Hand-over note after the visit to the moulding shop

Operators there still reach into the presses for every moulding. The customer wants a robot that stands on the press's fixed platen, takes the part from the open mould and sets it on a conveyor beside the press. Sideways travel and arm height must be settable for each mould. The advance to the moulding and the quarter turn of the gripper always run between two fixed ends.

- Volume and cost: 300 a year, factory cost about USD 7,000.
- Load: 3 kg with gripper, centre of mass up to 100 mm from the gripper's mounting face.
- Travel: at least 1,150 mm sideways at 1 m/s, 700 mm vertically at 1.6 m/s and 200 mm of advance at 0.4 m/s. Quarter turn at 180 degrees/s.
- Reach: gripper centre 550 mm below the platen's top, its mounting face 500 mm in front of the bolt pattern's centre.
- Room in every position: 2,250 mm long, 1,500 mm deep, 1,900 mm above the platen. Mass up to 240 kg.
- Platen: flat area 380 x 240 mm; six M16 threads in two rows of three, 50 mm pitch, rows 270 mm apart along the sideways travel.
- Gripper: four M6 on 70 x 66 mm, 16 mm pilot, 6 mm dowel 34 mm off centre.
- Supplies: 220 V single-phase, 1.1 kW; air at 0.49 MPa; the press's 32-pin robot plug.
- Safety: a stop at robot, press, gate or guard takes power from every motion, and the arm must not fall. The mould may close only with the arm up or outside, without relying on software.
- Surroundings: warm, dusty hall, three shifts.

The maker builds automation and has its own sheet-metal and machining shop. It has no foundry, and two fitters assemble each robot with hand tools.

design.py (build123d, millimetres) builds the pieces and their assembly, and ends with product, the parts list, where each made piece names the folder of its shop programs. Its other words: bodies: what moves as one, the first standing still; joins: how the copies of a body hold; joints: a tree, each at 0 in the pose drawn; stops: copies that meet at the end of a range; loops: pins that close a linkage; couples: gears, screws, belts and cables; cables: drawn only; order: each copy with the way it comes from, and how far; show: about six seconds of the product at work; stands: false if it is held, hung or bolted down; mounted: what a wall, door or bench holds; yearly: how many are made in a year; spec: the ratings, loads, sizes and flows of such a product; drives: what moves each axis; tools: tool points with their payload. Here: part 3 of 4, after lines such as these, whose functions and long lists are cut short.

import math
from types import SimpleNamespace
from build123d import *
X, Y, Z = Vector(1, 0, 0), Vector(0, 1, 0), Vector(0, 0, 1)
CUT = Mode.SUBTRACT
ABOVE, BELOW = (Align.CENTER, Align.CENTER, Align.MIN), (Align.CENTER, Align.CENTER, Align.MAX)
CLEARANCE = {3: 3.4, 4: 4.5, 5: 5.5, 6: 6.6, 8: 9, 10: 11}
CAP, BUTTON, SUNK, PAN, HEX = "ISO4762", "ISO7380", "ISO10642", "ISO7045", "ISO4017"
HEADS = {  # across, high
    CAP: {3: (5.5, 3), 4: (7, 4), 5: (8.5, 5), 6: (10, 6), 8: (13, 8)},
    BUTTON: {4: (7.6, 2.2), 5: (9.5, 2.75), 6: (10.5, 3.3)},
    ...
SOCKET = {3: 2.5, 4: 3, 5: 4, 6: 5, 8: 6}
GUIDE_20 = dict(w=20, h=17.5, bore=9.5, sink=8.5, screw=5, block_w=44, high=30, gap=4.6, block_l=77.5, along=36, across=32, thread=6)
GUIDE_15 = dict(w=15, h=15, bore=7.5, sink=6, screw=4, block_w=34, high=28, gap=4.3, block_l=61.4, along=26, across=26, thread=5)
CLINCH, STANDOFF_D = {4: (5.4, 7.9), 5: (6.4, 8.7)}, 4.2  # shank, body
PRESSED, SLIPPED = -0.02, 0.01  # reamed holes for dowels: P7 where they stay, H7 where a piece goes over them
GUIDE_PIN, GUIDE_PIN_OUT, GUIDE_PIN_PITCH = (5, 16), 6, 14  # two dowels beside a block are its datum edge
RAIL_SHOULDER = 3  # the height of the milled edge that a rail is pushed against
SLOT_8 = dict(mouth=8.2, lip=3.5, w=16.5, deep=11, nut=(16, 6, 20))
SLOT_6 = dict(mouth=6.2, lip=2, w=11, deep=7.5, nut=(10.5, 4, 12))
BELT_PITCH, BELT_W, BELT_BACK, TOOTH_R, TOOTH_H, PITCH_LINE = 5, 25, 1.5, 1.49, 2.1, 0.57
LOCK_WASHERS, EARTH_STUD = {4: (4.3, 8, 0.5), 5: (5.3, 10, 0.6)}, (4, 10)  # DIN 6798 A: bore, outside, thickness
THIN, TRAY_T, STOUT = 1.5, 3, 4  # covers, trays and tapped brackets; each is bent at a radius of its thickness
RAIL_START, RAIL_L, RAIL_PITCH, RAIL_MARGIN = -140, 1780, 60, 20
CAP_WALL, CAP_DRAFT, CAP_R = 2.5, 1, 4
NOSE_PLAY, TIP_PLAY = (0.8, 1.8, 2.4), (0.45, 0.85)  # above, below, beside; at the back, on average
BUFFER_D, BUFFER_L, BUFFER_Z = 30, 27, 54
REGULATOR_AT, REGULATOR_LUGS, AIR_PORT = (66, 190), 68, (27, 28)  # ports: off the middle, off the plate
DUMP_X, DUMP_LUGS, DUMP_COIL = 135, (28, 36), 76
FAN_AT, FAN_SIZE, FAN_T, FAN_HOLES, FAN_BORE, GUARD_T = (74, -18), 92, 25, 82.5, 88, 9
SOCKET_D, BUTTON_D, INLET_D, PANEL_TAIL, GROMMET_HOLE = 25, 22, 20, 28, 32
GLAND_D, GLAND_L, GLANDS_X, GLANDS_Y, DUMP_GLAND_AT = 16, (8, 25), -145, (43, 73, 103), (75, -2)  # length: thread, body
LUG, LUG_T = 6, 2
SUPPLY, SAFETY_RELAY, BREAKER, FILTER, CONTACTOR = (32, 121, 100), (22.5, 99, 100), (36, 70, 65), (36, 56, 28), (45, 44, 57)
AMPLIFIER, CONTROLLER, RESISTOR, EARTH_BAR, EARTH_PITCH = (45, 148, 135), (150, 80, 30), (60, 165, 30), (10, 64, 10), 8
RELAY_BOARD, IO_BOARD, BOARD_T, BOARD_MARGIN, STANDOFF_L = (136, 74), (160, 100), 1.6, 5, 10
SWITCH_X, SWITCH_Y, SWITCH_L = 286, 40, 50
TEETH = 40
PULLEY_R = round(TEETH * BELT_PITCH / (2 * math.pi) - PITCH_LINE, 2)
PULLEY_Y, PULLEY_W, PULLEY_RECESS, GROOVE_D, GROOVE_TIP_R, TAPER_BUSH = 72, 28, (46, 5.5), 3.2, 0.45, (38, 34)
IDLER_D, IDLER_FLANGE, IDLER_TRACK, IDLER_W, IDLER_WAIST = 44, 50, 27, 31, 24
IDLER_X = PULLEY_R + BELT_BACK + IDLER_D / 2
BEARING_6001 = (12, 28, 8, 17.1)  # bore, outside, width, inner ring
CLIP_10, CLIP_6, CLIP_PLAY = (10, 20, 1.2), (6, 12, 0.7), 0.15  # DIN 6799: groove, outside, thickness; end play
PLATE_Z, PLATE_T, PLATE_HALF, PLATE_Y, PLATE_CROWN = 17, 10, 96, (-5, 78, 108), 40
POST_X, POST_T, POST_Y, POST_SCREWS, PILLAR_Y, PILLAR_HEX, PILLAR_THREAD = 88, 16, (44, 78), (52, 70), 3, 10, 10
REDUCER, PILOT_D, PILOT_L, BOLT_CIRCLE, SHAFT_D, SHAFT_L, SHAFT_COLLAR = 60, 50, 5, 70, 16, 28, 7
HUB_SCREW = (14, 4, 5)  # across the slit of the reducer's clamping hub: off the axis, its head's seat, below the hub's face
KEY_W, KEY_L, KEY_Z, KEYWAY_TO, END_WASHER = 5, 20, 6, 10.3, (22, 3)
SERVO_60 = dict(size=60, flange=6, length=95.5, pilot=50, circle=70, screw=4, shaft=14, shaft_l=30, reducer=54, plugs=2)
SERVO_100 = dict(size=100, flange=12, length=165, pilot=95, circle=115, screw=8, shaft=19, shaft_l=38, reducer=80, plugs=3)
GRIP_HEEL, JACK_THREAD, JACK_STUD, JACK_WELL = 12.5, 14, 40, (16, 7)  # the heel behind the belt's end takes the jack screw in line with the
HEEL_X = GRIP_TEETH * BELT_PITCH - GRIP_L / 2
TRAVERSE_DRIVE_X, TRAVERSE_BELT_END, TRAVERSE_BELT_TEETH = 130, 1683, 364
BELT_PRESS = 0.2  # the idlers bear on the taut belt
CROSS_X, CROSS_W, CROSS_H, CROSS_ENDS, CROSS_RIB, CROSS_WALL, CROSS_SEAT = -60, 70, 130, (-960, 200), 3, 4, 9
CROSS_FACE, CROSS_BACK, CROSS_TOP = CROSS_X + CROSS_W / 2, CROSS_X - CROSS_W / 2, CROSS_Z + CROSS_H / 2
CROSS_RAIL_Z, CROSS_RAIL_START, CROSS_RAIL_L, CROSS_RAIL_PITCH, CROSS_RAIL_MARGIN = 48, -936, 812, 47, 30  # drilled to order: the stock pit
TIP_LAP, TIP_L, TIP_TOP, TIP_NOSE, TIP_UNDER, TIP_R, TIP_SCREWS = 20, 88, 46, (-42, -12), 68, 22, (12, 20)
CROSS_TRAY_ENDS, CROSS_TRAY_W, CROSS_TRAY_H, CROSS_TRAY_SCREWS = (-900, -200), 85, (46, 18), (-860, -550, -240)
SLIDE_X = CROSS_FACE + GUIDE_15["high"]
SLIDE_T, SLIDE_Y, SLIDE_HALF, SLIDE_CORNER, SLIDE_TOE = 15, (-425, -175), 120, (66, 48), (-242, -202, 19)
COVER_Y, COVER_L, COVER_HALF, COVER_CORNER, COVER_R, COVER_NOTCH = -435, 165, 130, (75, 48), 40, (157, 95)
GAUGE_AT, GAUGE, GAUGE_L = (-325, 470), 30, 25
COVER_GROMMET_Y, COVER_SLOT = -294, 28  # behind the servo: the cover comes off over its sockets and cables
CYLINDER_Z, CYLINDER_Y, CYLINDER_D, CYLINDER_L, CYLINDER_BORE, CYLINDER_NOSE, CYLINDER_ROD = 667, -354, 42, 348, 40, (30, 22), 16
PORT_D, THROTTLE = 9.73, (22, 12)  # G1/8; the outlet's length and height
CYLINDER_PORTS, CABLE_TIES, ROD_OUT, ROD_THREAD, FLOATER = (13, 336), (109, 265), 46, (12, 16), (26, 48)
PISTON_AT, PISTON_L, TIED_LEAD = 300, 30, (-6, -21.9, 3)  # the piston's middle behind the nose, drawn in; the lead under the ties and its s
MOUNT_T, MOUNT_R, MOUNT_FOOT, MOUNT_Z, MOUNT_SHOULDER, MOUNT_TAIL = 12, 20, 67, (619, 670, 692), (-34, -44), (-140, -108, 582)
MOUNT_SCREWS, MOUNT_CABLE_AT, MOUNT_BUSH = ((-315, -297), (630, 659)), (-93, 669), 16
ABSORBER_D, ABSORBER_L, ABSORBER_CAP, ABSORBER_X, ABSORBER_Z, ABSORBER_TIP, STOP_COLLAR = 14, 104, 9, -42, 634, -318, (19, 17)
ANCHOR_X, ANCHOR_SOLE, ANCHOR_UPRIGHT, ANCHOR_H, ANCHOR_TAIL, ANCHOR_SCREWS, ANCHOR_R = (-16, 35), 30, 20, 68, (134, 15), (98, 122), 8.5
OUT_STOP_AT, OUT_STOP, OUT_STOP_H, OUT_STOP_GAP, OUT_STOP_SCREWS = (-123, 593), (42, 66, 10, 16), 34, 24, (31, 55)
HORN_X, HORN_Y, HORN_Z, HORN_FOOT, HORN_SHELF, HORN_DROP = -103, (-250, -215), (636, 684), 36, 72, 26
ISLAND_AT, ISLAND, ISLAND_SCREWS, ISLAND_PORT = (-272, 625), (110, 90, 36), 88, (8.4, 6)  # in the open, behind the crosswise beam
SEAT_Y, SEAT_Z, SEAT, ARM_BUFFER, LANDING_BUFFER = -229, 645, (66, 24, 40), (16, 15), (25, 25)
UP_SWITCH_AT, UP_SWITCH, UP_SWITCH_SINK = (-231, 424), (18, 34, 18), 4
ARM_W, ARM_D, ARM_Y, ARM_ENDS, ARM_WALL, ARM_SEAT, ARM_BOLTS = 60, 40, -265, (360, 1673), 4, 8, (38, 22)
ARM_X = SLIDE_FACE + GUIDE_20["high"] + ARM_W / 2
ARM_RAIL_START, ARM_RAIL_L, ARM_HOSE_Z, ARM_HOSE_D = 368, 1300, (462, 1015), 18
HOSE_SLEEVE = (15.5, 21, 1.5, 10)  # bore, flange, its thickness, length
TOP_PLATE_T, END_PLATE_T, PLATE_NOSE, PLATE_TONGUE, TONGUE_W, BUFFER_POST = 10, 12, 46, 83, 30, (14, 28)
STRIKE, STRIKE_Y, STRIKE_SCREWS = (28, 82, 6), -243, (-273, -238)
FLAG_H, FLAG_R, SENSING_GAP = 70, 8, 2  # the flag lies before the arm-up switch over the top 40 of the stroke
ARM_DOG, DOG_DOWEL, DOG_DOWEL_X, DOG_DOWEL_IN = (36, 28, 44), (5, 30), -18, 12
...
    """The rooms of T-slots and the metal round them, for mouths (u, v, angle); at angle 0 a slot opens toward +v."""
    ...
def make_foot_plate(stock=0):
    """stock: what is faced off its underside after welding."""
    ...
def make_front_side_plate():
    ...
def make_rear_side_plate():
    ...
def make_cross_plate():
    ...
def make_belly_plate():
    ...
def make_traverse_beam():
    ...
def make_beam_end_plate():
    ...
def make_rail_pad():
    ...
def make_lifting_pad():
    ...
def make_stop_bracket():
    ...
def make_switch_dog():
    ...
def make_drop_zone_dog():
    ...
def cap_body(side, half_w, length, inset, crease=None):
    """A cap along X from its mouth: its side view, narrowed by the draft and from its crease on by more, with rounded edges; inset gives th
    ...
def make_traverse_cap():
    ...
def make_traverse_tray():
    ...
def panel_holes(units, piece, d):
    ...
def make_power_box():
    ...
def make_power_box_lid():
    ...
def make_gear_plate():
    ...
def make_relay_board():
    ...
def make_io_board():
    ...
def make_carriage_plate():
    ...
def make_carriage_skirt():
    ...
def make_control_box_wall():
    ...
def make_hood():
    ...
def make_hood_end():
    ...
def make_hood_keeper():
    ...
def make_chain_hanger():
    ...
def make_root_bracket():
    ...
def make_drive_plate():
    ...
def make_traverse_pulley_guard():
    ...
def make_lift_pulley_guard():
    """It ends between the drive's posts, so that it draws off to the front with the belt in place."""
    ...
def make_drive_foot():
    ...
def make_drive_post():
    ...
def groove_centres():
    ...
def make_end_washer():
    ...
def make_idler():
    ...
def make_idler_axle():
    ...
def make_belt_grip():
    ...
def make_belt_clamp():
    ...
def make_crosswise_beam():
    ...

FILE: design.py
def crosswise_cap_body(inset=0):
    half, slope = CROSS_H / 2 + TIP_PLAY[1] + CAP_WALL, math.tan(math.radians(CAP_DRAFT))
    side = outline((-10, -half - 10 * slope), (TIP_UNDER, TIP_UNDER * slope - half, TIP_R), (TIP_L, TIP_NOSE[0], TIP_R), (TIP_L, TIP_NOSE[1], TIP_R), (TIP_TOP, half - TIP_TOP * slope, TIP_R), (-10, half + 10 * slope))
    return cap_body(side, CROSS_W / 2 + TIP_PLAY[1] + CAP_WALL, TIP_L, inset)


def crosswise_cap_notch():
    """Room for the beam's rib, open to the mouth."""
    rib = CROSS_RAIL_Z - GUIDE_15["w"] / 2 + 0.5
    with BuildPart() as notch:
        prism(outline((0, -rib - 0.5), (TIP_LAP + 0.5, -rib, 1), (TIP_LAP + 0.5, rib, 1), (0, rib + 0.5)), Y, CROSS_W / 2 - 2, CROSS_W / 2 + 6)
    return notch.part


def make_crosswise_cap():
    with BuildPart() as part:
        add(crosswise_cap_body())
        add([crosswise_cap_body(CAP_WALL), crosswise_cap_notch()], mode=CUT)
        with Locations(*within(tip_screws, tip)):
            Cylinder(CLEARANCE[4] / 2, 4 * CAP_WALL, mode=CUT)
    return part.part


def make_crosswise_tray():
    with BuildPart() as part:
        prism(folded([(-CROSS_TRAY_W, CROSS_TRAY_H[1]), (-CROSS_TRAY_W, 0), (0, 0), (0, CROSS_TRAY_H[0])], TRAY_T), Y, 0, CROSS_TRAY_ENDS[1] - CROSS_TRAY_ENDS[0])
        clearance(cross_tray_screws, cross_tray)
        clearance(cross_chain_screws[:2], cross_tray, d=CLINCH[5][0])
    return part.part


def make_rod_anchor():
    """The absorber meets its toe, the floating joint its upright."""
    stud, (tail, sole) = seen_from(anchor, spot(floater[0], z=FLOATER[1])), ANCHOR_TAIL
    face, back = stud.Y, stud.Y + ANCHOR_UPRIGHT
    with BuildPart() as part:
        prism(outline((0, 0), (tail, 0), (tail, sole), (back, sole, ANCHOR_R), (back, ANCHOR_H, 3), (face, ANCHOR_H, 3), (face, ANCHOR_SOLE, ANCHOR_R), (0, ANCHOR_SOLE)), X, *ANCHOR_X)
        holes([stud], Y, ROD_THREAD[0], ANCHOR_UPRIGHT)  # tapped M12 x 1.25
        clearance(anchor_screws, anchor)
    return part.part

def make_outer_stop():
    wide, long, leg, lug = OUT_STOP
    with BuildPart() as part:
        prism(outline((0, 0), (-wide, 0, 3), (-wide, -lug, 3), (-leg, -lug, 6.5), (-leg, -long), (0, -long)), Z, *pair(OUT_STOP_H / 2))
        holes([(OUT_STOP_AT[0] - CROSS_BACK, 0, 0)], -Y, ABSORBER_D, lug)  # tapped M14 x 1.5
        clearance(out_stop_screws, out_stop)
    return part.part


def make_slide_plate():
    (front, rear), half, (run, flat), (heel, toe, drop) = SLIDE_Y, SLIDE_HALF, SLIDE_CORNER, SLIDE_TOE
    with BuildPart() as part:
        prism(outline((front, -flat, 20), (front + run, -half, 20), (heel, -half, 7), (heel, -half - drop, 2), (toe, -half - drop, 2), (toe, -half, 7), (rear, -half, 5),
                      (rear, half, 5), (front + run, half, 20), (front, flat, 20)), Z, 0, SLIDE_T)
        clearance(cross_block_screws, slide, sunk=SLIDE_T / 2)
        clearance(post_screws, slide, sunk=7)
        clearance(arm_block_screws, slide)
        clearance(landing_screws, slide)
        reamed(cross_pins + arm_pins, slide, GUIDE_PIN[0] + PRESSED, 0, GUIDE_PIN_OUT + SLIDE_T)
        for bolts in (mount_screws, up_switch_screws):
            tapped(bolts, slide, through=10)
        threaded(within(arm_buffers[:1], slide), 6, 10)
    return part.part


def make_cylinder_mount():
    (low, shoulder, top), (end, inner, tail) = (z - CYLINDER_Z for z in MOUNT_Z), MOUNT_TAIL
    end, inner, tail, (near, far) = end - SLIDE_X, inner - SLIDE_X, tail - CYLINDER_Z, MOUNT_SHOULDER
    with BuildPart() as part:
        prism(folded([(inner, 0), (0, 0), (0, MOUNT_FOOT)], MOUNT_T, MOUNT_R), Z, low, shoulder)
        prism(outline((near, low), (near, shoulder), (far, top, 6), (end, top, 6), (end, tail, 6), (inner, tail, 6), (inner, low, 3)), Y, 0, MOUNT_T)
        holes([(CROSS_X - SLIDE_X, 0, 0)], Y, CYLINDER_NOSE[0] + 0.5, MOUNT_T)
        holes([(ABSORBER_X - SLIDE_X, 0, ABSORBER_Z - CYLINDER_Z)], Y, ABSORBER_D + 0.5, MOUNT_T)
        holes([(MOUNT_CABLE_AT[0] - SLIDE_X, 0, MOUNT_CABLE_AT[1] - CYLINDER_Z)], Y, MOUNT_BUSH, MOUNT_T)
        clearance(mount_screws, mount)
        tapped(horn_screws, mount, through=MOUNT_T / 2)
    return part.part


def make_crosswise_chain_bracket():
    near, far = (y - CYLINDER_Y - MOUNT_T for y in HORN_Y)
    shelf = seen_from(horn, spot(cross_chain.ends[1], 4, 0, cross_chain.floor))
    high, t = HORN_Z[1] - HORN_Z[0], STOUT
    with BuildPart() as part:
        prism(folded([(-HORN_FOOT, 0), (0, 0), (0, near)], t), Z, 0, high)
        prism(outline((4 * t, -HORN_DROP, 4), (far, -HORN_DROP, 10), (far, shelf.Z - 4 * t), (near, shelf.Z - 4 * t), (near, high, 10), (4 * t, high)), X, -t, 0)
        prism(folded([(0, shelf.Z - 5 * t), (0, shelf.Z), (-HORN_SHELF, shelf.Z)], t), Y, near, far)
        prism(outline((-HORN_SHELF, shelf.Y, 4), (-3 * t, shelf.Y, 4), (-3 * t, far), (-HORN_SHELF, far)), Z, shelf.Z - t, shelf.Z)
        clearance(horn_screws, horn)
        tapped(island_screws, horn, through=1)
        clearance(cross_chain_screws[2:], horn, d=CLINCH[5][0])
    return part.part


def make_landing_block():
    with BuildPart() as part:
        prism(rectangle(0, SEAT[0], *pair(SEAT[2] / 2)), Y, *pair(SEAT[1] / 2))
        tapped(landing_screws, landing)
        threaded(within(landing_buffer, landing), 6, 10)
    return part.part


def cover_corners():
    run, flat = COVER_CORNER
    return [(COVER_L, COVER_HALF), (run, COVER_HALF), (0, flat), (0, -flat), (run, -COVER_HALF), (COVER_L, -COVER_HALF)]


def make_slide_cover():
    with BuildPart() as part:
        prism(folded(cover_corners(), THIN, COVER_R), X, 0, COVER_X - THIN - SLIDE_X)
        prism(outline((-1, COVER_NOTCH[1]), (*COVER_NOTCH, 5), (COVER_NOTCH[0], COVER_L + 1), (-1, COVER_L + 1)), Z, *pair(COVER_HALF + 1), CUT)  # room for arm, belt and hoses
    return part.part


def make_slide_cover_face():
    corners = cover_corners()
    with BuildPart() as part:
        prism(outline(corners[0], *[(*corner, COVER_R + THIN) for corner in corners[1:-1]], corners[-1]), Z, 0, THIN)
        for unit, size in ((lift.motor, SERVO_100["size"] + 2), (gauge, GAUGE + 0.6)):
            at = seen_from(cover_face, spot(unit[0]))
            prism(rectangle(*pair(size / 2, at.X), *pair(size / 2, at.Y), size / 25), Z, 0, THIN, CUT)
        clearance(cover_screws, cover_face)
        panel_holes(cover_grommet, cover_face, GROMMET_HOLE)
        block(seen_from(cover_face, spot(lift.motor[0])).X, COVER_L, *pair(COVER_SLOT / 2), 0, THIN, CUT)
    return part.part


def pillar_stud():
    """M5, with a relief at its root."""
    return [(0, 0), (0, -9), (3.8, -9), (5, -8.4), (5, -2), (3.8, -2), (3.8, 0)]


def make_cover_pillar():
    with BuildPart() as part:
        hexagon(PILLAR_HEX, 0, PILLAR_L)
        turned(*pillar_stud())
        threaded([Pos(0, 0, PILLAR_L)], 5, PILLAR_THREAD)
    return part.part


def make_lift_chain_foot():
    half, post = LINK_18["w"] / 2, seen_from(perch, spot(perch_screws[0]))
    top = LIFT_CHAIN_AT[2] + LINK_18["p"] - 5 - spot(perch[0]).Z
    with BuildPart() as part:
        prism(folded([(post.Y, 0), (STOUT, 0), (STOUT, top)], STOUT), X, -half, half)
        prism(rectangle(post.X - 9, half, *pair(15, post.Y)), Z, 0, STOUT)
        clearance(perch_screws, perch)
        tapped(lift_chain_screws[:2], perch, through=1)
    return part.part


# ================================================================ arm and wrist
def arm_section(stock=0):
    """The arm's profile: a thick wall and a shoulder for the rail, two T-slots, a core for the hoses, metal for a screw in each corner. stock: what is milled off the rail's seat."""
    x, y, (bolt_x, bolt_y) = ARM_W / 2, ARM_D / 2, (b / 2 - 5 for b in ARM_BOLTS)
    rooms, bosses = t_slots(SLOT_6, [(0, y, 0), (x, 0, -90)])
    with BuildSketch() as core:
        add([rectangle(-bolt_x, bolt_x, ARM_WALL - y, y - SLOT_6["deep"] - 3), rectangle(ARM_SEAT - x, x - SLOT_6["deep"] - 3, -bolt_y, bolt_y)])
        fillet(core.vertices(), 1.5)
    with BuildSketch() as section:
        half = GUIDE_20["w"] / 2
        add([rectangle(-x, x, -y, y, 2), rectangle(-x - RAIL_SHOULDER, 1 - x, -half - RAIL_SHOULDER, stock - half), rectangle(-x - stock, 1 - x, -half, half)])
        add([core.sketch, *rooms], mode=CUT)
    return section.sketch


def make_arm():
    with BuildPart() as part:
        prism(arm_section(), Z, 0, ARM_ENDS[1] - ARM_ENDS[0])
        tapped(arm_rail_screws, arm, through=2)
        tapped(top_screws, arm)
        tapped(housing_screws, arm)
        reamed(arm_dog_dowels, arm, DOG_DOWEL[0] + PRESSED, 3, DOG_DOWEL[1])
        holes(grid(ARM_W / 2, 0, [z - ARM_ENDS[0] for z in ARM_HOSE_Z]), -X, ARM_HOSE_D, ARM_W / 3)
    return part.part


def make_arm_top_plate():
    x, y, tongue = ARM_W / 2, ARM_D / 2, TONGUE_W / 2
    with BuildPart() as part:
        prism(outline((x, y, 2), (-x, y, 2), (-x - 12, tongue, 20), (-PLATE_TONGUE, tongue, 6), (-PLATE_TONGUE, -tongue, 6), (-x - 4, -tongue, 9), (-18, -PLATE_NOSE, 5), (18, -PLATE_NOSE, 5), (x, -y, 5)), Z, 0, TOP_PLATE_T)
        clearance(top_screws, top_plate)
        clearance(top_jack, top_plate)
        clearance(buffer_post_screw, top_plate, sunk=7)
    return part.part


def make_arm_end_plate():
    x, y, heel = WRIST_W / 2, ARM_D / 2, STRIKE_Y + STRIKE[1] / 2 - ARM_Y
    step = STRIKE[0] - ARM_X
    with BuildPart() as part:
        prism(outline((x, y, 2), (step, y, 9), (step, heel, 4), (-PLATE_TONGUE, heel, 4), (-PLATE_TONGUE, -y, 4), (-x, -y, 9), (-18, -PLATE_NOSE, 5), (18, -PLATE_NOSE, 5), (x, -y, 5)), Z, 0, END_PLATE_T)
        clearance(housing_screws, end_plate)
        clearance(strike_screws, end_plate)
        clearance(low_jack, end_plate, sunk=7)
    return part.part


def make_strike_plate():
    (wide, long, t), flag = STRIKE, seen_from(strike, spot(up_switch[0], z=UP_SWITCH[2] + SENSING_GAP))
    with BuildPart() as part:
        prism(rectangle(*pair(wide / 2), *pair(long / 2), 4), Z, 0, t)
        prism(folded([(0, 0), (flag.X + t, 0), (flag.X + t, FLAG_H)], t, FLAG_R), Y, *pair(UP_SWITCH[0] / 2, flag.Y))
        tapped(strike_screws, strike, through=1)
    return part.part


def make_buffer_post():
    d, length = BUFFER_POST
    with BuildPart() as part:
        turned((6, 0), (d - 1, 0), (d, 0.5), (d, length - 0.5), (d - 1, length), (6, length))  # tapped M6 right through
    return part.part


def make_arm_dog():
    wide, deep, high = ARM_DOG
    with BuildPart() as part:
        prism(rectangle(10 - wide, 10, 0, high, 2), Y, 0, deep)
        clearance(arm_dog_screws, arm_dog, sunk=deep)
        reamed(arm_dog_dowels, arm_dog, DOG_DOWEL[0] + SLIPPED, 0, DOG_DOWEL_IN + deep)
    return part.part


def make_lift_chain_bracket():
    floor = seen_from(hook, spot(lift_chain.ends[1], LINK_18["p"] - 4, 0, lift_chain.floor))
    back, side = floor.Y + STOUT, floor.X + LINK_18["w"] / 2
    with BuildPart() as part:
        prism(folded([(side, back), (0, back), (0, -12)], STOUT), Z, -40, 0)
        block(3 * STOUT, side, floor.Y, back, floor.Z, 0)
        clearance(hook_screws, hook)
        tapped(lift_chain_screws[2:], hook, through=1)
    return part.part


def make_fitting_block():
    deep, wide, high = FITTING_BLOCK
    with BuildPart() as part:
        prism(rectangle(0, deep, *pair(wide / 2), 2), Z, *pair(high / 2))
        holes(grid(FITTING_X, FITTING_PORTS, -high / 2), Z, 4.2, high)
        threaded(within(fittings, fitting_block), 5, FITTING_THREAD, through=True)
        clearance(fitting_screws, fitting_block)
    return part.part


def housing_room(top):
    """Between the wrist housing's walls, open below."""
    half = WRIST_W / 2 - WRIST_WALL
    return outline((-half, -WRIST_D), (half, -WRIST_D), (half, top, 6.5), (-half, top, 6.5))


def make_wrist_housing():
    top, rear = WRIST_TOP - WRIST_Z, WRIST_D - WRIST_R
    with BuildPart() as part:
        prism(outline((-WRIST_R, -WRIST_R, WRIST_R), (rear, -WRIST_R), (rear, top), (-WRIST_R, top)), X, *pair(WRIST_W / 2))
        prism(housing_room(top - WRIST_ROOF), Y, WRIST_WEB - WRIST_R, rear, CUT)
        prism(housing_room(WRIST_NOTCH), Y, -WRIST_R, rear, CUT)
        holes([(-WRIST_W / 2, 0, 0)], X, WRIST_SEAT, WRIST_W)
        for s in (1, -1):
            lead_ins([(s * WRIST_W / 2, 0, 0)], -s * X, WRIST_SEAT)
        holes([(-WRIST_W / 2, *FLIP_PIVOT)], X, SMALL_PIN, WRIST_W)
        clearance(housing_screws, housing)
        tapped(wrist_stops, housing)
    return part.part


def make_wrist_flap():
    (front, rear), sole, half = FLAP_Y, -FLAP_DROP - FLAP_T, FLAP_GAP / 2
    with BuildPart() as part:
        with BuildSketch(Plane.YZ):
            add(outline((front, sole), (rear, sole), (rear, -FLAP_DROP), (EAR_R, -FLAP_DROP, 6.5), (EAR_R, 0), (-EAR_R, 0), (-EAR_R, -FLAP_DROP, 6.5), (front, -FLAP_DROP)))
            Circle(EAR_R)
        extrude(amount=half + EAR_T, both=True)
        block(-half, half, front, rear, -FLAP_DROP, EAR_R, CUT)
        holes([(-half - EAR_T, 0, 0)], X, WRIST_PIN, 2 * (half + EAR_T))
        lead_ins([(half + EAR_T, 0, 0)], -X, WRIST_PIN)
        clearance(lever_screws, flap)
        reamed(stop_pads, flap, STOP_PAD + PRESSED, 0, FLAP_T)
        tapped(tool_screws, flap, through=1)
    return part.part


def make_wrist_lever():
    near, far = pair(LEVER_HEAD, LEVER_REACH)
    with BuildPart() as part:
        with BuildSketch():
            add(rectangle(near, far, -FLAP_DROP, LEVER_REACH))
            with Locations((LEVER_REACH, LEVER_REACH)):
                Circle(LEVER_HEAD)
                Circle(LEVER_BUSH / 2, mode=CUT)  # H7
        extrude(amount=LEVER_T)
        tapped(lever_screws, lever)
    return part.part


def make_tool_plate():
    (x, y), r = (size / 2 for size in TOOL_LOBES), TOOL_LOBE_R
    with BuildPart() as part:
        with BuildSketch() as plan:
            Rectangle(2 * (x + r - TOOL_WAIST), 2 * (y + r - TOOL_WAIST))
            with GridLocations(*TOOL_LOBES, 2, 2):
                Circle(r)
            fillet([v for v in plan.vertices() if abs(abs(v.X) - (x + r - TOOL_WAIST)) < 0.01 or abs(abs(v.Y) - (y + r - TOOL_WAIST)) < 0.01], 10)
        extrude(amount=TOOL_T)
        holes(grid(pair(TOOL_HOLES[0] / 2), pair(TOOL_HOLES[1] / 2), 0), Z, 6, TOOL_T)
        holes([(0, 0, 0)], Z, TOOL_PILOT + SLIPPED, TOOL_T)
        holes([(TOOL_DOWEL[1], 0, 0)], Z, TOOL_DOWEL[0] + SLIPPED, TOOL_T)
        clearance(tool_screws, tool_plate)
    return part.part


def pin_profile(d, grip, clip):
    """A headed pin, down from under its head, with a groove for its clip just beyond the grip."""
    fit, groove, grip = d - 0.03, clip[0], grip + CLIP_PLAY
    slot = -grip - clip[2] - 0.05
    return [(0, PIN_HEAD), (d + 3, PIN_HEAD), (d + 4, PIN_HEAD - 0.5), (d + 4, 0), (fit, 0), (fit, -grip), (groove, -grip), (groove, slot), (fit, slot), (fit, slot - 1.5), (fit - 1, slot - 2), (0, slot - 2)]


def make_pin(*sizes):
    with BuildPart() as part:
        turned(*pin_profile(*sizes))
    return part.part


WRIST_PIN_SIZES, CYLINDER_PIN_SIZES, CLEVIS_PIN_SIZES = (WRIST_PIN, FLAP_GAP + 2 * EAR_T, CLIP_10), (SMALL_PIN, WRIST_W, CLIP_6), (SMALL_PIN, CLEVIS, CLIP_6)


def make_wrist_pin():
    return make_pin(*WRIST_PIN_SIZES)


def make_cylinder_pin():
    return make_pin(*CYLINDER_PIN_SIZES)


def make_clevis_pin():
    return make_pin(*CLEVIS_PIN_SIZES)


def make_cylinder_spacer():
    outside, bore, length = SPACER
    with BuildPart() as part:
        disc(outside, 0, length)
        disc(bore, 0, length, CUT)
    return part.part


# ================================================================ bought pieces, to their catalogue sizes
def make_screw(head, d, length):
    (wide, high), lead = HEADS[head][d], 0.12 * d
    crown = {
        CAP: [(d, 0), (wide, 0), (wide, 0.9 * high), (0.9 * wide, high), (0, high)],
        BUTTON: [(d, 0), (wide, 0), (wide, 0.2 * high), (0.8 * wide, 0.7 * high), (0.5 * wide, high), (0, high)],
        PAN: [(d, 0), (wide, 0), (wide, 0.45 * high), (0.6 * wide, high), (0, high)],
        SUNK: [(d, -high), (wide, 0), (0, 0)],
    }[head]
    top = crown[-1][1]
    with BuildPart() as part:
        turned((0, -length), (d - 2 * lead, -length), (d, lead - length), *crown)
        hexagon(SOCKET[d] if head == CAP else 0.6 * d, top - 0.5 * high, top, CUT)
    return part.part


def make_hex_screw(d, length):
    with BuildPart() as part:
        turned((0, -length), (0.76 * d, -length), (d, 0.12 * d - length), (d, 0), (0, 0))
        hexagon(HEADS[HEX][d][0], 0, HEADS[HEX][d][1])
    return part.part


def make_dowel(d, length):
    with BuildPart() as part:
        disc(d, 0, length)
        chamfer(part.edges().filter_by(GeomType.CIRCLE), d / 10)
    return part.part


def make_nut(d, across, high):
    with BuildPart() as part:
        hexagon(across, 0, high)
        disc(d, 0, high, CUT)
    return part.part


def make_ring(bore, outside, high):
    with BuildPart() as part:
        disc(outside, 0, high)
        disc(bore, 0, high, CUT)
    return part.part


def make_clip(groove, outside, thick):
    with BuildPart() as part:
        add(make_ring(groove, outside, thick))
        prism(outline((0, -0.42 * groove), (0.4 * groove, -0.42 * groove), (outside, -0.7 * groove), (outside, 0.7 * groove), (0.4 * groove, 0.42 * groove), (0, 0.42 * groove)), Z, 0, thick, CUT)
    return part.part


def make_clinch_nut(d):
    shank, body = CLINCH[d]
    with BuildPart() as part:
        turned((d, -0.9), (shank, -0.9), (shank, 0), (body, 0), (body, 2), (d, 2))
    return part.part


def make_slot_nut(d, slot):
    wide, thick, long = slot["nut"]
    with BuildPart() as part:
        block(*pair(long / 2), *pair(wide / 2), -thick, 0)
        disc(d, -thick, 0, CUT)
    return part.part


def make_outer_ring(bore, outside, wide, inner, flange=None, flange_t=None):
    """With its balls and seals, which lie back from the faces."""
    race = outside - (outside - inner) / 3
    rim = [(flange, 0), (flange, flange_t), (outside, flange_t)] if flange else [(outside, 0)]
    with BuildPart() as part:
        turned((inner + 0.1, 0.3), (race, 0.3), (race, 0), *rim, (outside, wide), (race, wide), (race, wide - 0.3), (inner + 0.1, wide - 0.3))
    return part.part


def make_inner_ring(bore, outside, wide, inner, *flange):
    return make_ring(bore, inner, wide)


def rail_section(g, play=0):
    half, top = g["w"] / 2 + play, g["h"] + play
    side = [(half, 0), (half, 0.25 * g["h"]), (half - 2, 0.4 * g["h"]), (half - 2, 0.55 * g["h"]), (half, 0.7 * g["h"]), (half, top - 1), (half - 1, top)]
    return outline(*side, *[(-u, v) for u, v in side[::-1]])


def make_rail(g, length, pitch, margin):
    stations = rail_holes(length, pitch, margin)
    with BuildPart() as part:
        prism(rail_section(g), X, 0, length)
        holes(grid(stations, 0, 0), Z, CLEARANCE[g["screw"]], g["h"])
        holes(grid(stations, 0, g["h"] - g["sink"]), Z, g["bore"], g["sink"])
    return part.part


def make_ball_block(g):
    half, wide = g["block_l"] / 2, g["block_w"] / 2
    with BuildPart() as part:
        block(*pair(0.66 * half), -wide, wide, g["gap"], g["high"])
        prism(rectangle(0.5 - wide, wide - 0.5, g["gap"], g["high"] - 1, 2), X, -half, half)
        rounds([(half, 0, g["high"] - 6)], X, 5, 6)
        prism(rail_section(g, 0.04), X, -half, half, CUT)
        holes(block_holes(g, g["high"]), -Z, g["screw"], g["thread"])
    return part.part


def make_buffer(d, length, stud, stud_l):
    with BuildPart() as part:
        turned((0, -stud_l), (stud, -stud_l), (stud, 0), (d, 0), (d, length - d / 8), (0.75 * d, length), (0, length))
    return part.part


def bush_cone():
    """Diameter and height of the taper bush's two ends: the floor of the pulley's recess and the shoulder of the shaft."""
    return (TAPER_BUSH[0], PULLEY_RECESS[1] - PULLEY_W / 2), (TAPER_BUSH[1], PLATE_Z + PLATE_T - SHAFT_COLLAR)


def make_pulley():
    wide, narrow = bush_cone()
    with BuildPart() as part:
        with BuildSketch() as teeth:
            Circle(PULLEY_R)
            with PolarLocations(groove_centres()[0].Y + GROOVE_D / 2, TEETH, 90):
                SlotCenterToCenter(GROOVE_D, GROOVE_D, mode=CUT)
            fillet([v for v in teeth.vertices() if math.hypot(v.X, v.Y) > PULLEY_R - 0.01], GROOVE_TIP_R)
        extrude(amount=PULLEY_W / 2, both=True)
        disc(PULLEY_RECESS[0], -PULLEY_W / 2, wide[1], CUT)
        with Locations((0, 0, wide[1])):
            Cone(wide[0] / 2, narrow[0] / 2, narrow[1] - wide[1], align=ABOVE, mode=CUT)
    return part.part


def make_taper_bush():
    """Two grub screws draw it into the pulley and shut it on the shaft; only their sockets are drawn"""
    wide, narrow = bush_cone()
    with BuildPart() as part:
        turned((SHAFT_D, wide[1]), wide, narrow, (SHAFT_D + 1, narrow[1]), (SHAFT_D, narrow[1] - 0.5))
        block(0, KEYWAY_TO, *pair(KEY_W / 2), *pair(PULLEY_W), CUT)
        block(-wide[0], 0, -0.75, 0.75, *pair(PULLEY_W), CUT)
        with Locations(*grid(0, pair(wide[0] / 2 - 3), wide[1])):
            Cylinder(1.5, 3, align=ABOVE, mode=CUT)
    return part.part


def make_belt(teeth):
    """The belt's straight length, teeth down."""
    with BuildPart() as part:
        with BuildSketch(Plane.XZ):
            add(rectangle(0.5 - HEEL_X, teeth * BELT_PITCH + HEEL_X - 0.5, -BELT_BACK, 0))
            with Locations(*[(k * BELT_PITCH, TOOTH_R - TOOTH_H - BELT_BACK) for k in range(-1, teeth + 2)]):
                Circle(TOOTH_R)
        extrude(amount=BELT_W / 2, both=True)
    return part.part


def make_belt_loop():
    """Where the belt leaves the straight for the pulley. It travels with the drive, so it is drawn apart and the straight runs on under it"""
    r, outer = IDLER_D / 2, PULLEY_R + BELT_BACK
    with BuildPart() as part:
        with BuildSketch():
            with Locations(*[(x, r) for x in pair(IDLER_X)]):
                Circle(r + BELT_BACK)
                Circle(r, mode=CUT)
            add(rectangle(-IDLER_X, IDLER_X, BELT_PRESS + 0.1, r), mode=Mode.INTERSECT)
            add(Pos(0, PULLEY_Y) * (Circle(outer, mode=Mode.PRIVATE) - Circle(PULLEY_R, mode=Mode.PRIVATE) - rectangle(-outer, outer, -outer, 0)))
            add([rectangle(PULLEY_R, outer, r, PULLEY_Y), rectangle(-outer, -PULLEY_R, r, PULLEY_Y)])
            with Locations(*[centre + Y * PULLEY_Y for centre in groove_centres() if centre.Y > 1]):
                Circle(TOOTH_R)
            with Locations(*grid(pair(groove_centres()[0].Y), [PULLEY_Y - k * BELT_PITCH for k in range(int((PULLEY_Y - r) // BELT_PITCH))], 0)):
                Circle(TOOTH_R)
        extrude(amount=BELT_W / 2, both=True)
    return part.part


def rounded_square(size, r):
    return rectangle(*pair(size / 2), *pair(size / 2), r)


def make_reducer(servo):
    rear, flange = servo["reducer"], servo["flange"] + 2
    with BuildPart() as part:
        disc(PILOT_D, -PILOT_L, 0)
        prism(rounded_square(REDUCER, 5), Z, 0, 8)
        disc(REDUCER - 2, 8, rear - flange)
        prism(rounded_square(servo["size"], 5), Z, rear - flange, rear)
        disc(20.1, -PILOT_L, 10, CUT)
        disc(42, 10, rear, CUT)
        disc(servo["pilot"] + 0.04, rear - 3.5, rear, CUT)
        holes(square(BOLT_CIRCLE, 0), Z, 5, 8)
        holes(square(servo["circle"], rear), -Z, servo["screw"], flange)
        holes([hub_screw(servo)], Y, 8, servo["size"])  # for the key of the hub's screw
    return part.part


def make_key():
    with BuildPart() as part:
        with BuildSketch(Plane.YZ):
            SlotOverall(KEY_L, KEY_W, rotation=90)
        extrude(amount=KEY_W / 2, both=True)
    return part.part


def make_reducer_output():
    end = -SHAFT_COLLAR - SHAFT_L
    with BuildPart() as part:
        turned((5, end), (SHAFT_D - 1, end), (SHAFT_D, end + 0.5), (SHAFT_D, -SHAFT_COLLAR), (20, -SHAFT_COLLAR), (20, 10.1), (41.8, 10.1), (41.8, 20), (0, 20), (0, end + 14), (5, end + 14))
        add(within(traverse.key, traverse.output)[0] * make_key(), mode=CUT)
    return part.part


def make_reducer_input(servo):
    top = servo["reducer"] - 4
    floor = top + 3 - servo["shaft_l"]
    with BuildPart() as part:
        turned((0, 20.1), (41.8, 20.1), (41.8, 27), (32, 27), (32, top - 11), (41, top - 11), (41, top), (servo["shaft"], top), (servo["shaft"], floor), (0, floor))
        block(0, 21, -0.75, 0.75, top - 18, top, CUT)
        holes([hub_screw(servo)], Y, 7.6, 20)
        holes([hub_screw(servo)], -Y, CLEARANCE[4], HUB_SCREW[1])
        holes([hub_screw(servo)], -Y, 4, 20)
    return part.part


def servo_sockets(servo):
    """Where the power, the encoder and the brake plug go in, on the servo's +y side."""
    return [Vector(s * 6.5, servo["size"] / 2 + 6, along * servo["length"]) for s, along in ((1, 0.5), (-1, 0.72), (-1, 0.3))[:servo["plugs"]]]


def make_servo(servo):
    size, flange, length = servo["size"], servo["flange"], servo["length"]
    half, corner = size / 2, servo["circle"] / math.sqrt(8) - HEADS[CAP][servo["screw"]][0] / 2 - 1.5
    with BuildPart() as part:
        disc(servo["pilot"], -3, 0)
        prism(rounded_square(size, 5), Z, 0, flange)
        with BuildSketch() as frame:
            Rectangle(size - 2, size - 2)
            with GridLocations(size, size, 2, 2):
                RectangleRounded(2 * (half - corner), 2 * (half - corner), (half - corner) / 2, mode=CUT)
            Circle(0.61 * size, mode=Mode.INTERSECT)
        prism(frame.sketch, Z, flange, 0.66 * length)  # stator
        prism(scale(frame.sketch, 0.97, mode=Mode.PRIVATE), Z, 0.66 * length, 0.68 * length)
        prism(frame.sketch, Z, 0.68 * length, 0.84 * length)  # brake or end shield
        prism(scale(frame.sketch, 0.93, mode=Mode.PRIVATE), Z, 0.84 * length, length)  # encoder cap
        chamfer(part.faces().sort_by(Axis.Z)[-1].edges(), size / 50)
        with PolarLocations(half - 1, 4), Locations(*grid(0, pair(0.2 * size), flange)):  # ribs along the stator
            Box(2, size / 25, 0.66 * length - flange, align=ABOVE)
        lugs = grid(pair(0.42 * size), 0, 0.84 * length)  # the encoder cap's lugs and their screws
        rounds(lugs, Z, 0.16 * size, 0.1 * length)
        rounds(lugs, Z, 0.055 * size, 0.1 * length + 2)
        for at in servo_sockets(servo):
            block(*pair(6, at.X), half - 6, half + 12, at.Z, at.Z + 18)
        disc(servo["shaft"] + 0.1, -3, 0.8 * length, CUT)
        disc(0.5 * size, flange + 4, 0.62 * length, CUT)
        holes(square(servo["circle"], 0), Z, CLEARANCE[servo["screw"]], flange)
    return part.part


def make_servo_rotor(servo):
    with BuildPart() as part:
        disc(servo["shaft"], -servo["shaft_l"], 0.78 * servo["length"])
        disc(0.5 * servo["size"] - 1, servo["flange"] + 4.1, 0.62 * servo["length"] - 0.1)
    return part.part

def make_crosswise_cylinder():
    (neck, neck_l), length, cap = CYLINDER_NOSE, CYLINDER_L, 30
    with BuildPart() as part:
        turned((0, -length), (CYLINDER_D - 10, -length), (CYLINDER_D, 4 - length), (CYLINDER_D, 0), (neck, 0), (neck, neck_l), (CYLINDER_ROD + 0.1, neck_l),
               (CYLINDER_ROD + 0.1, -cap), (CYLINDER_BORE, -cap), (CYLINDER_BORE, cap - length), (0, cap - length))
        ports = grid(CYLINDER_D / 2 - 1, 0, [-z for z in CYLINDER_PORTS])
        holes(ports, X, 15, 2)
        holes(ports, -X, PORT_D, 8)
    return part.part


def make_crosswise_piston():
    (back, front), (d, stud) = pair(PISTON_L / 2, -PISTON_AT), ROD_THREAD
    with BuildPart() as part:
        turned((0, back), (CYLINDER_BORE - 0.1, back), (CYLINDER_BORE - 0.1, front), (CYLINDER_ROD, front), (CYLINDER_ROD, ROD_OUT), (d, ROD_OUT), (d, ROD_OUT + stud), (0, ROD_OUT + stud))
    return part.part


def make_floating_joint():
    (outside, length), (d, stud) = FLOATER, ROD_THREAD
    with BuildPart() as part:
        hexagon(19, 0, 20)
        turned((0, 20), (outside, 20), (outside, length - 8), (18, length - 8), (18, length), (d, length), (d, length + stud), (0, length + stud))
        disc(d, 0, stud + 2, CUT)
    return part.part


def make_throttle():
    with BuildPart() as part:
        turned((0, -6), (PORT_D, -6), (PORT_D, 0), (14, 0), (14, 18), (9, 18), (9, 22), (4, 22), (4, 27), (9, 27), (9, 33), (0, 33))
        rounds([(0, 0, THROTTLE[1])], X, 11, THROTTLE[0])
    return part.part


def make_reed_switch():
    with BuildPart() as part:
        disc(CYLINDER_D + 1, -3, 3)
        block(-4, 4, -CYLINDER_D / 2 - 8, 0, -12, 12)
        disc(CYLINDER_D, -12, 12, CUT)
    return part.part


def make_cable_tie():
    """Round the barrel and the lead of its rear switch."""
    *lead, d = TIED_LEAD
    with BuildPart() as part:
        with BuildSketch():
            for grown, mode in ((1.2, Mode.ADD), (0, CUT)):
                Circle(CYLINDER_D / 2 + grown, mode=mode)
                with Locations(tuple(lead)):
                    Circle(d / 2 + 0.3 + grown, mode=mode)
        extrude(amount=3.8, both=True)
    return part.part


def make_shock_absorber():
    with BuildPart() as part:
        turned((0, 0), (10, 0), (12, -1), (12, 1 - ABSORBER_CAP), (5, 1 - ABSORBER_CAP), (5, -ABSORBER_CAP), (ABSORBER_D, -ABSORBER_CAP), (ABSORBER_D, -ABSORBER_L), (11, -ABSORBER_L), (11, -ABSORBER_L - 12), (0, -ABSORBER_L - 12))
    return part.part


def make_wrist_cylinder():
    outside, bore, length, rod = FLIP_CYLINDER
    top, end, (floor, roof) = -12, -12 - length, (face - way for face, way in zip(FLIP_PISTON, FLIP_STROKE[::-1]))
    with BuildPart() as part:
        turned((0, top), (outside, top), (outside, end), (22, end), (22, end - 8), (rod + 0.1, end - 8), (rod + 0.1, floor), (bore, floor), (bore, roof), (0, roof))
        prism(outline((-9, top), (9, top), (9, 9, 8.9), (-9, 9, 8.9)), X, *pair(FLIP_EYE / 2))
        holes([(-FLIP_EYE / 2, 0, 0)], X, SMALL_PIN + 0.03, FLIP_EYE)
        rounds(grid(0, outside / 2 - 3, (top - 8, end + 10)), Y, 10, FLIP_PORT + 3 - outside / 2)
        block(outside / 2 - 1, outside / 2 + 5, -3, 3, end + 20, top - 20)
    return part.part


def make_wrist_piston():
    _, bore, _, rod = FLIP_CYLINDER
    fork, (front, back) = 26 - FLIP_SPAN, FLIP_PISTON
    with BuildPart() as part:
        turned((0, back), (bore - 0.1, back), (bore - 0.1, front), (rod, front), (rod, fork), (0, fork))
        prism(outline((-CLEVIS / 2, fork), (-CLEVIS / 2, -FLIP_SPAN - 9, 7), (CLEVIS / 2, -FLIP_SPAN - 9, 7), (CLEVIS / 2, fork)), X, *pair(CLEVIS / 2))
        block(*pair(LEVER_T / 2 + 0.1), -CLEVIS, CLEVIS, -FLIP_SPAN - 9, 16 - FLIP_SPAN, CUT)
        holes([(-CLEVIS / 2, 0, -FLIP_SPAN)], X, SMALL_PIN, CLEVIS)
    return part.part


def make_chain_link(link, end=False):
    """From its eye at x = 0 to its pin one pitch on. An end link has a floor to screw down in place of the cross bars."""
    p, half, wide, t = link["p"], link["h"] / 2, link["w"] / 2, link["t"]
    r, gap, pin = half - 1.5, round(half / 3), link["h"] / 4
    with BuildSketch() as web:
        add(rectangle(gap, p - gap, -half, half))
    eye, knuckle, eye_room, knuckle_room, bore, _ = (Pos(x, 0) * Circle(radius) for radius in (r, r + 0.3, pin / 2 + 0.1) for x in (0, p))
    with BuildPart() as side:
        prism(web.sketch + eye - knuckle_room - bore, Y, wide - t, wide)
        prism(web.sketch - eye_room - knuckle_room, Y, wide - t - 0.2, wide - t)
        prism(web.sketch + knuckle - eye_room, Y, wide - 2 * t - 0.2, wide - t - 0.2)
        rounds([(p, wide - t - 0.2, 0)], Y, pin, t)
    with BuildPart() as part:
        add([side.part, mirror(side.part, Plane.XZ, mode=Mode.PRIVATE)])
        if end:
            block(gap + 1, p - gap - 1, 2 * t - wide, wide - 2 * t, -half, LINK_BAR - half)
            block(gap + 1, p - gap - 1, -wide, wide, -half - LINK_PAD, -half)
            holes(grid(p / 2, pair(link["holes"] / 2), -half - LINK_PAD), Z, CLEARANCE[link["screw"]], LINK_PAD + LINK_BAR)
        else:
            for z in (-half, half - LINK_BAR):
                block(gap + 1, p - gap - 1, 2 * t - wide, wide - 2 * t, z, z + LINK_BAR)
    return part.part


def make_device(size, fins=0, strips=(-1, 1)):
    """An electrical unit on its back: a case with two lugs, cooling fins along one side, and rows of terminals let into its front."""
    wide, high, deep = size
    with BuildPart() as part:
        block(*pair(wide / 2), *pair(high / 2), 0, deep)
        prism(rectangle(*pair(8), *pair(high / 2 + 2 * LUG), 3), Z, 0, LUG_T)
        holes(grid(0, pair(high / 2 + LUG), 0), Z, CLEARANCE[4], LUG_T)
        for k in range(fins):
            block(wide / 2 - 10, wide / 2, *pair(high / 2), 8 + k * 9, 14 + k * 9, CUT)
        for s in strips:
            holes([(x, s * (high / 2 - 4), deep) for x in range(-int(wide / 2) + 6, int(wide / 2) - 4, 8)], -Z, 4, 3)
    return part.part


def earth_terminals():
    return grid(0, [(k - 3.5) * EARTH_PITCH for k in range(8)], EARTH_BAR[2])


def make_earth_bar():
    with BuildPart() as part:
        add(make_device(EARTH_BAR, strips=()))
        holes(earth_terminals(), -Z, 5, 3)
    return part.part


def island_ports():
    """The valve island's outlets and sensor sockets, in two rows on its top, in its own frame."""
    return [at for z in (12, 26) for at in grid([ISLAND[0] / 2 - 7 - 11 * k for k in range(6)], ISLAND[1] / 2 + ISLAND_PORT[1], z)]


def island_feeds():
    """Its multicore's socket and its air inlet, on its rear end."""
    return [Vector(-ISLAND[0] / 2 - ISLAND_PORT[1], y, z) for y, z in ((36, 12), (-20, 26))]


def make_valve_island():
    wide, high, deep = ISLAND
    with BuildPart() as part:
        block(*pair(wide / 2), *pair(high / 2), 0, 6)
        for s in (1, -1):  # galleries above and below the valves
            block(*pair(wide / 2), *sorted((s * 12, s * high / 2)), 0, deep - 4)
        for x in (-28, -14, 0, 14, 28):  # three valves, ejector and blow-off, each with two throttles
            block(*pair(6.5, x), *pair(high / 2 - 8), 6, deep)
            rounds(grid(x, pair(24), deep), Z, 8, 6)
        rounds(island_ports(), -Y, *ISLAND_PORT)
        rounds(island_feeds(), X, 12, ISLAND_PORT[1])
        holes(grid(pair(ISLAND_SCREWS / 2), 0, 0), Z, CLEARANCE[4], 6)
    return part.part


def make_sensor_box():
    wide, high, deep = SENSOR_BOX
    with BuildPart() as part:
        prism(rectangle(*pair(wide / 2), *pair(high / 2), 3), Z, 0, deep)
        rounds(grid(pair(6), 0, deep), Z, 8, 6)  # two M8 sockets for the wrist's and the gripper's switches
        holes(grid(pair(6), 0, deep + 6), -Z, 5.5, 5)
        clearance(sensor_box_screws, sensor_box, sunk=deep)
    return part.part


def make_dump_valve():
    """Its inlet reaches back to the filter regulator's outlet."""
    reach, high = AIR_PORT
    with BuildPart() as part:
        block(*pair(DUMP_LUGS[0] / 2 + 8), -22, DUMP_LUGS[1] + 8, 0, STOUT)
        block(-20, 20, -22, 22, STOUT, 48)
        rounds([(-reach, 0, high)], X, 15, DUMP_X - REGULATOR_AT[0])
        rounds([(0, -22, high)], -Y, 18, 34)  # silencer
        prism(rounded_square(26, 3), Z, 48, DUMP_COIL)
        holes(grid(pair(DUMP_LUGS[0] / 2), DUMP_LUGS[1], 0), Z, CLEARANCE[5], STOUT)
    return part.part


def make_filter_regulator():
    with BuildPart() as part:
        block(*pair(REGULATOR_LUGS / 2 + 8), -12, 12, 0, STOUT)
        block(-20, 20, -20, 20, STOUT, 48)
        rounds([(0, 20, 28)], Y, 30, 40)
        rounds([(0, -20, 28)], -Y, 36, 75)
        rounds([(0, -95, 28)], -Y, 10, 12)
        rounds([(-AIR_PORT[0], 0, AIR_PORT[1])], X, 15, 2 * AIR_PORT[0])
        disc(38, 48, 62)
        holes(grid(pair(REGULATOR_LUGS / 2), 0, 0), Z, CLEARANCE[5], STOUT)
    return part.part


def make_fan():
    with BuildPart() as part:
        prism(rounded_square(FAN_SIZE, 5), Z, 0, FAN_T)
        disc(FAN_BORE, 0, FAN_T, CUT)
        disc(34, 2, FAN_T)
        with Locations((0, 0, FAN_T - 1.5)), PolarLocations(0, 2, 45, 180):
            Box(FAN_BORE + 2, 4, 3)
        with Locations((0, 0, 11)), PolarLocations(29, 7):
            Box(26, 22, 1.5, rotation=(35, 0, 0))
        holes(grid(pair(FAN_HOLES / 2), pair(FAN_HOLES / 2), 0), Z, 4, 12)
    return part.part


def make_fan_guard():
    with BuildPart() as part:
        with BuildSketch():
            add(rounded_square(FAN_SIZE, 4))
            for d in range(FAN_BORE - 4, 30, -14):
                Circle(d / 2, mode=CUT)
                Circle(d / 2 - 4.5)
            with PolarLocations(0, 4, 22.5, 180):
                Rectangle(FAN_BORE, 2.5)
            with GridLocations(FAN_HOLES, FAN_HOLES, 2, 2):
                Circle(CLEARANCE[4] / 2, mode=CUT)
        extrude(amount=GUARD_T)
    return part.part


def make_socket(d):
    with BuildPart() as part:
        turned((0, -PANEL_TAIL), (d - 4, -PANEL_TAIL), (d - 4, -14), (d, -14), (d, 0), (d + 7, 0), (d + 7, 3), (d + 2, 3), (d + 2, 14), (d - 2, 14), (d - 2, 5), (0, 5))
        block(d / 2 - 2.5, d / 2, -1, 1, 5, 14)
    return part.part


def make_stop_button():
    with BuildPart() as part:
        turned((0, -PANEL_TAIL), (20, -PANEL_TAIL), (20, -14), (BUTTON_D, -14), (BUTTON_D, 0), (29, 0), (29, 8), (18, 8), (18, 16), (40, 18), (40, 25), (28, 30), (0, 31))
    return part.part


def make_reset_button():
    with BuildPart() as part:
        turned((0, -PANEL_TAIL), (20, -PANEL_TAIL), (20, -14), (BUTTON_D, -14), (BUTTON_D, 0), (29, 0), (29, 10), (23, 10), (23, 9), (0, 9))
    return part.part


def make_cable_gland():
    """Its seal closes on the cable; it is drawn open"""
    stem, body = GLAND_L
    with BuildPart() as part:
        hexagon(19, 0, 3.5)
        turned((0, -stem), (GLAND_D, -stem), (GLAND_D, 0), (15, 0), (15, 5.5), (21, 5.5), (21, body - 5), (15, body), (0, body))
        disc(8.2, -stem, body, CUT)
    return part.part


def make_grommet(sheet, d=GROMMET_HOLE):
    bore, rim, lip = 13 * d / 16, 9 * d / 8, 17 * d / 16
    with BuildPart() as part:
        turned((bore, 2), (rim, 2), (rim, 0), (d, 0), (d, -sheet), (lip, -sheet), (d, -sheet - 2), (bore, -sheet - 2))
    return part.part


def make_hose_sleeve():
    bore, flange, t, length = HOSE_SLEEVE
    with BuildPart() as part:
        turned((bore, t), (flange, t), (flange, 0), (ARM_HOSE_D, 0), (ARM_HOSE_D, -length), (bore, -length))
    return part.part


def make_jack_stud():
    with BuildPart() as part:
        disc(6, -JACK_STUD, 0)
    return part.part


def make_earth_stud():
    with BuildPart() as part:
        disc(EARTH_STUD[0], 0, EARTH_STUD[1])
    return part.part


def make_earth_lug():
    with BuildPart() as part:
        disc(9, 0, 1)
        block(0, 16, -2, 2, 0, 1)
        block(8, 16, -2, 2, 0, 4)
        disc(4.3, 0, 1, CUT)
    return part.part


def make_traverse_switch():
    with BuildPart() as part:
        turned((0, 0), (12, 0), (12, SWITCH_L), (7, SWITCH_L), (7, SWITCH_L + 8), (0, SWITCH_L + 8))
    return part.part


def make_arm_up_switch():
    wide, long, deep = UP_SWITCH
    with BuildPart() as part:
        prism(rectangle(*pair(wide / 2), *pair(long / 2), 1.5), Z, 0, deep)
        clearance(up_switch_screws, up_switch, sunk=UP_SWITCH_SINK)
    return part.part


def make_vacuum_switch():
    with BuildPart() as part:
        prism(rounded_square(GAUGE, 1.5), Z, -GAUGE_L, 0)
        prism(rounded_square(GAUGE + 4, 2), Z, 0, 3)
        block(-12, 12, -3, 12, 2.5, 3, CUT)
        rounds(grid((-9, 0, 9), -10, 3), Z, 5, 1)
    return part.part


def make_vacuum_switch_clip():
    with BuildPart() as part:
        prism(rounded_square(GAUGE + 6, 2) - rounded_square(GAUGE, 1.5), Z, -10, 0)
    return part.part


def make_fitting():
    d, length = FITTING
    with BuildPart() as part:
        turned((2.5, -4), (5, -4), (5, 0), (d, 0), (d, length - 4), (d - 3, length - 4), (d - 3, length - 2), (d - 1, length - 2), (d - 1, length), (2.5, length))
    return part.part

# ================================================================ assembly
def copies(name, piece):
    return [place * piece for copy, place in PLACE.items() if copy.rpartition("-")[0] == name]


if __name__ == "__main__":
    assembly = Compound(children=[
        *copies("Foot plate", make_foot_plate()),  # Foot plate
        *copies("Front side plate", make_front_side_plate()),  # Front side plate
        *copies("Rear side plate", make_rear_side_plate()),  # Rear side plate
        *copies("Cross plate", make_cross_plate()),  # Cross plate
        *copies("Belly plate", make_belly_plate()),  # Belly plate
        *copies("Traverse beam", make_traverse_beam()),  # Traverse beam
        *copies("Beam end plate", make_beam_end_plate()),  # Beam end plate
        *copies("Rail pad", make_rail_pad()),  # Rail pad
        *copies("Lifting pad", make_lifting_pad()),  # Lifting pad
        *copies("Stop bracket", make_stop_bracket()),  # Stop bracket
        *copies("Belt grip", make_belt_grip()),  # Belt grip
        *copies("Belt clamp", make_belt_clamp()),  # Belt clamp
        *copies("Switch dog", make_switch_dog()),  # Switch dog
        *copies("Drop zone dog", make_drop_zone_dog()),  # Drop zone dog
        *copies("Traverse cap", make_traverse_cap()),  # Traverse cap
        *copies("Traverse tray", make_traverse_tray()),  # Traverse tray
        *copies("Power box", make_power_box()),  # Power box
        *copies("Power box lid", make_power_box_lid()),  # Power box lid
        *copies("Gear plate", make_gear_plate()),  # Gear plate
        *copies("Relay board", make_relay_board()),  # Relay board
        *copies("Carriage plate", make_carriage_plate()),  # Carriage plate
        *copies("Drive plate", make_drive_plate()),  # Drive plate
        *copies("End washer", make_end_washer()),  # End washer
        *copies("Idler", make_idler()),  # Idler
        *copies("Idler axle", make_idler_axle()),  # Idler axle
        *copies("Traverse pulley guard", make_traverse_pulley_guard()),  # Traverse pulley guard
        *copies("Drive foot", make_drive_foot()),  # Drive foot
        *copies("Carriage skirt", make_carriage_skirt()),  # Carriage skirt
        *copies("Control box wall", make_control_box_wall()),  # Control box wall
        *copies("IO board", make_io_board()),  # IO board
        *copies("Hood", make_hood()),  # Hood
        *copies("Hood end", make_hood_end()),  # Hood end
        *copies("Hood keeper", make_hood_keeper()),  # Hood keeper
        *copies("Crosswise beam", make_crosswise_beam()),  # Crosswise beam
        *copies("Root bracket", make_root_bracket()),  # Root bracket
        *copies("Crosswise tray", make_crosswise_tray()),  # Crosswise tray
        *copies("Crosswise cap", make_crosswise_cap()),  # Crosswise cap
        *copies("Rod anchor", make_rod_anchor()),  # Rod anchor
        *copies("Outer stop", make_outer_stop()),  # Outer stop
        *copies("Slide plate", make_slide_plate()),  # Slide plate
        *copies("Cylinder mount", make_cylinder_mount()),  # Cylinder mount
        *copies("Crosswise chain bracket", make_crosswise_chain_bracket()),  # Crosswise chain bracket
        *copies("Landing block", make_landing_block()),  # Landing block
        *copies("Lift pulley guard", make_lift_pulley_guard()),  # Lift pulley guard
        *copies("Drive post", make_drive_post()),  # Drive post
        *copies("Cover pillar", make_cover_pillar()),  # Cover pillar
        *copies("Slide cover", make_slide_cover()),  # Slide cover
        *copies("Slide cover face", make_slide_cover_face()),  # Slide cover face
        *copies("Lift chain foot", make_lift_chain_foot()),  # Lift chain foot
        *copies("Arm", make_arm()),  # Arm
        *copies("Arm top plate", make_arm_top_plate()),  # Arm top plate
        *copies("Arm end plate", make_arm_end_plate()),  # Arm end plate
        *copies("Buffer post", make_buffer_post()),  # Buffer post
        *copies("Strike plate", make_strike_plate()),  # Strike plate
        *copies("Arm dog", make_arm_dog()),  # Arm dog
        *copies("Lift chain bracket", make_lift_chain_bracket()),  # Lift chain bracket
        *copies("Fitting block", make_fitting_block()),  # Fitting block
        *copies("Wrist housing", make_wrist_housing()),  # Wrist housing
        *copies("Wrist flap", make_wrist_flap()),  # Wrist flap
        *copies("Wrist pin", make_wrist_pin()),  # Wrist pin
        *copies("Wrist lever", make_wrist_lever()),  # Wrist lever
        *copies("Tool plate", make_tool_plate()),  # Tool plate
        *copies("Cylinder pin", make_cylinder_pin()),  # Cylinder pin
        *copies("Cylinder spacer", make_cylinder_spacer()),  # Cylinder spacer
        *copies("Clevis pin", make_clevis_pin()),  # Clevis pin
        *copies("Chain hanger", make_chain_hanger()),  # Chain hanger
        *copies("Traverse rail", make_rail(GUIDE_20, RAIL_L, RAIL_PITCH, RAIL_MARGIN)),  # Traverse rail
        *copies("Ball block 20", make_ball_block(GUIDE_20)),  # Ball block 20
        *copies("Traverse buffer", make_buffer(BUFFER_D, BUFFER_L, 8, 14)),  # Traverse buffer
        *copies("Traverse belt", make_belt(TRAVERSE_BELT_TEETH)),  # Traverse belt
        *copies("Jack stud", make_jack_stud()),  # Jack stud
        *copies("Lock nut M6", make_nut(6, 10, 7)),  # Lock nut M6
        *copies("Filter regulator", make_filter_regulator()),  # Filter regulator
        *copies("Dump valve", make_dump_valve()),  # Dump valve
        *copies("Clinch nut M4", make_clinch_nut(4)),  # Clinch nut M4
        *copies("Fan", make_fan()),  # Fan
        *copies("Fan guard", make_fan_guard()),  # Fan guard
        *copies("Socket", make_socket(SOCKET_D)),  # Socket
        *copies("Stop button", make_stop_button()),  # Stop button
        *copies("Reset button", make_reset_button()),  # Reset button
        *copies("Cable gland", make_cable_gland()),  # Cable gland
        *copies("Mains inlet", make_socket(INLET_D)),  # Mains inlet
        *copies("Panel nut M25", make_nut(SOCKET_D, 30, 6)),  # Panel nut M25
        *copies("Panel nut M22", make_nut(BUTTON_D, 27, 6)),  # Panel nut M22
        *copies("Panel nut M20", make_nut(INLET_D, 24, 6)),  # Panel nut M20
        *copies("Panel nut M16", make_nut(GLAND_D, 20, 6)),  # Panel nut M16
        *copies("Grommet", make_grommet(THIN)),  # Grommet
        *copies("Power supply", make_device(SUPPLY)),  # Power supply
        *copies("Safety relay", make_device(SAFETY_RELAY)),  # Safety relay
        *copies("Earth bar", make_earth_bar()),  # Earth bar
        *copies("Breaker", make_device(BREAKER)),  # Breaker
        *copies("Mains filter", make_device(FILTER)),  # Mains filter
        *copies("Contactor", make_device(CONTACTOR)),  # Contactor
        *copies("Toothed washer M4", make_ring(*LOCK_WASHERS[4])),  # Toothed washer M4
        *copies("Earth lug", make_earth_lug()),  # Earth lug
        *copies("Earth stud", make_earth_stud()),  # Earth stud
        *copies("Nut M4", make_nut(4, 7, 3.2)),  # Nut M4
        *copies("Standoff", make_ring(3, STANDOFF_D, STANDOFF_L)),  # Standoff
        *copies("Traverse reducer", make_reducer(SERVO_60)),  # Traverse reducer
        *copies("Traverse reducer output", make_reducer_output()),  # Traverse reducer output
        *copies("Traverse reducer input", make_reducer_input(SERVO_60)),  # Traverse reducer input
        *copies("Traverse servo", make_servo(SERVO_60)),  # Traverse servo
        *copies("Traverse servo rotor", make_servo_rotor(SERVO_60)),  # Traverse servo rotor
        *copies("Key", make_key()),  # Key
        *copies("Pulley", make_pulley()),  # Pulley
        *copies("Taper bush", make_taper_bush()),  # Taper bush
        *copies("Toothed washer M5", make_ring(*LOCK_WASHERS[5])),  # Toothed washer M5
        *copies("Idler bearing outer ring", make_outer_ring(*BEARING_6001)),  # Idler bearing outer ring
        *copies("Idler bearing inner ring", make_inner_ring(*BEARING_6001)),  # Idler bearing inner ring
        *copies("Clip 10", make_clip(*CLIP_10)),  # Clip 10
        *copies("Washer M10", make_ring(10.5, 20, 2)),  # Washer M10
        *copies("Nut M10", make_nut(10, 16, 8.4)),  # Nut M10
        *copies("Belt loop", make_belt_loop()),  # Belt loop
        *copies("Traverse switch", make_traverse_switch()),  # Traverse switch
        *copies("Thin nut M12", make_nut(12, 18, 6)),  # Thin nut M12
        *copies("Servo drive", make_device(AMPLIFIER, fins=7)),  # Servo drive
        *copies("Motion controller", make_device(CONTROLLER)),  # Motion controller
        *copies("Braking resistor", make_device(RESISTOR, strips=(1,))),  # Braking resistor
        *copies("Wall grommet", make_grommet(STOUT)),  # Wall grommet
        *copies("Crosswise rail", make_rail(GUIDE_15, CROSS_RAIL_L, CROSS_RAIL_PITCH, CROSS_RAIL_MARGIN)),  # Crosswise rail
        *copies("Ball block 15", make_ball_block(GUIDE_15)),  # Ball block 15

        *copies("Slot nut M8", make_slot_nut(8, SLOT_8)),  # Slot nut M8
        *copies("Slot nut M6", make_slot_nut(6, SLOT_8)),  # Slot nut M6
        *copies("Cable bush", make_grommet(MOUNT_T, MOUNT_BUSH)),  # Cable bush
        *copies("Crosswise cylinder", make_crosswise_cylinder()),  # Crosswise cylinder
        *copies("Crosswise piston", make_crosswise_piston()),  # Crosswise piston
        *copies("Panel nut M30", make_nut(CYLINDER_NOSE[0], 40, 6)),  # Panel nut M30
        *copies("Floating joint", make_floating_joint()),  # Floating joint
        *copies("Throttle", make_throttle()),  # Throttle
        *copies("Reed switch", make_reed_switch()),  # Reed switch
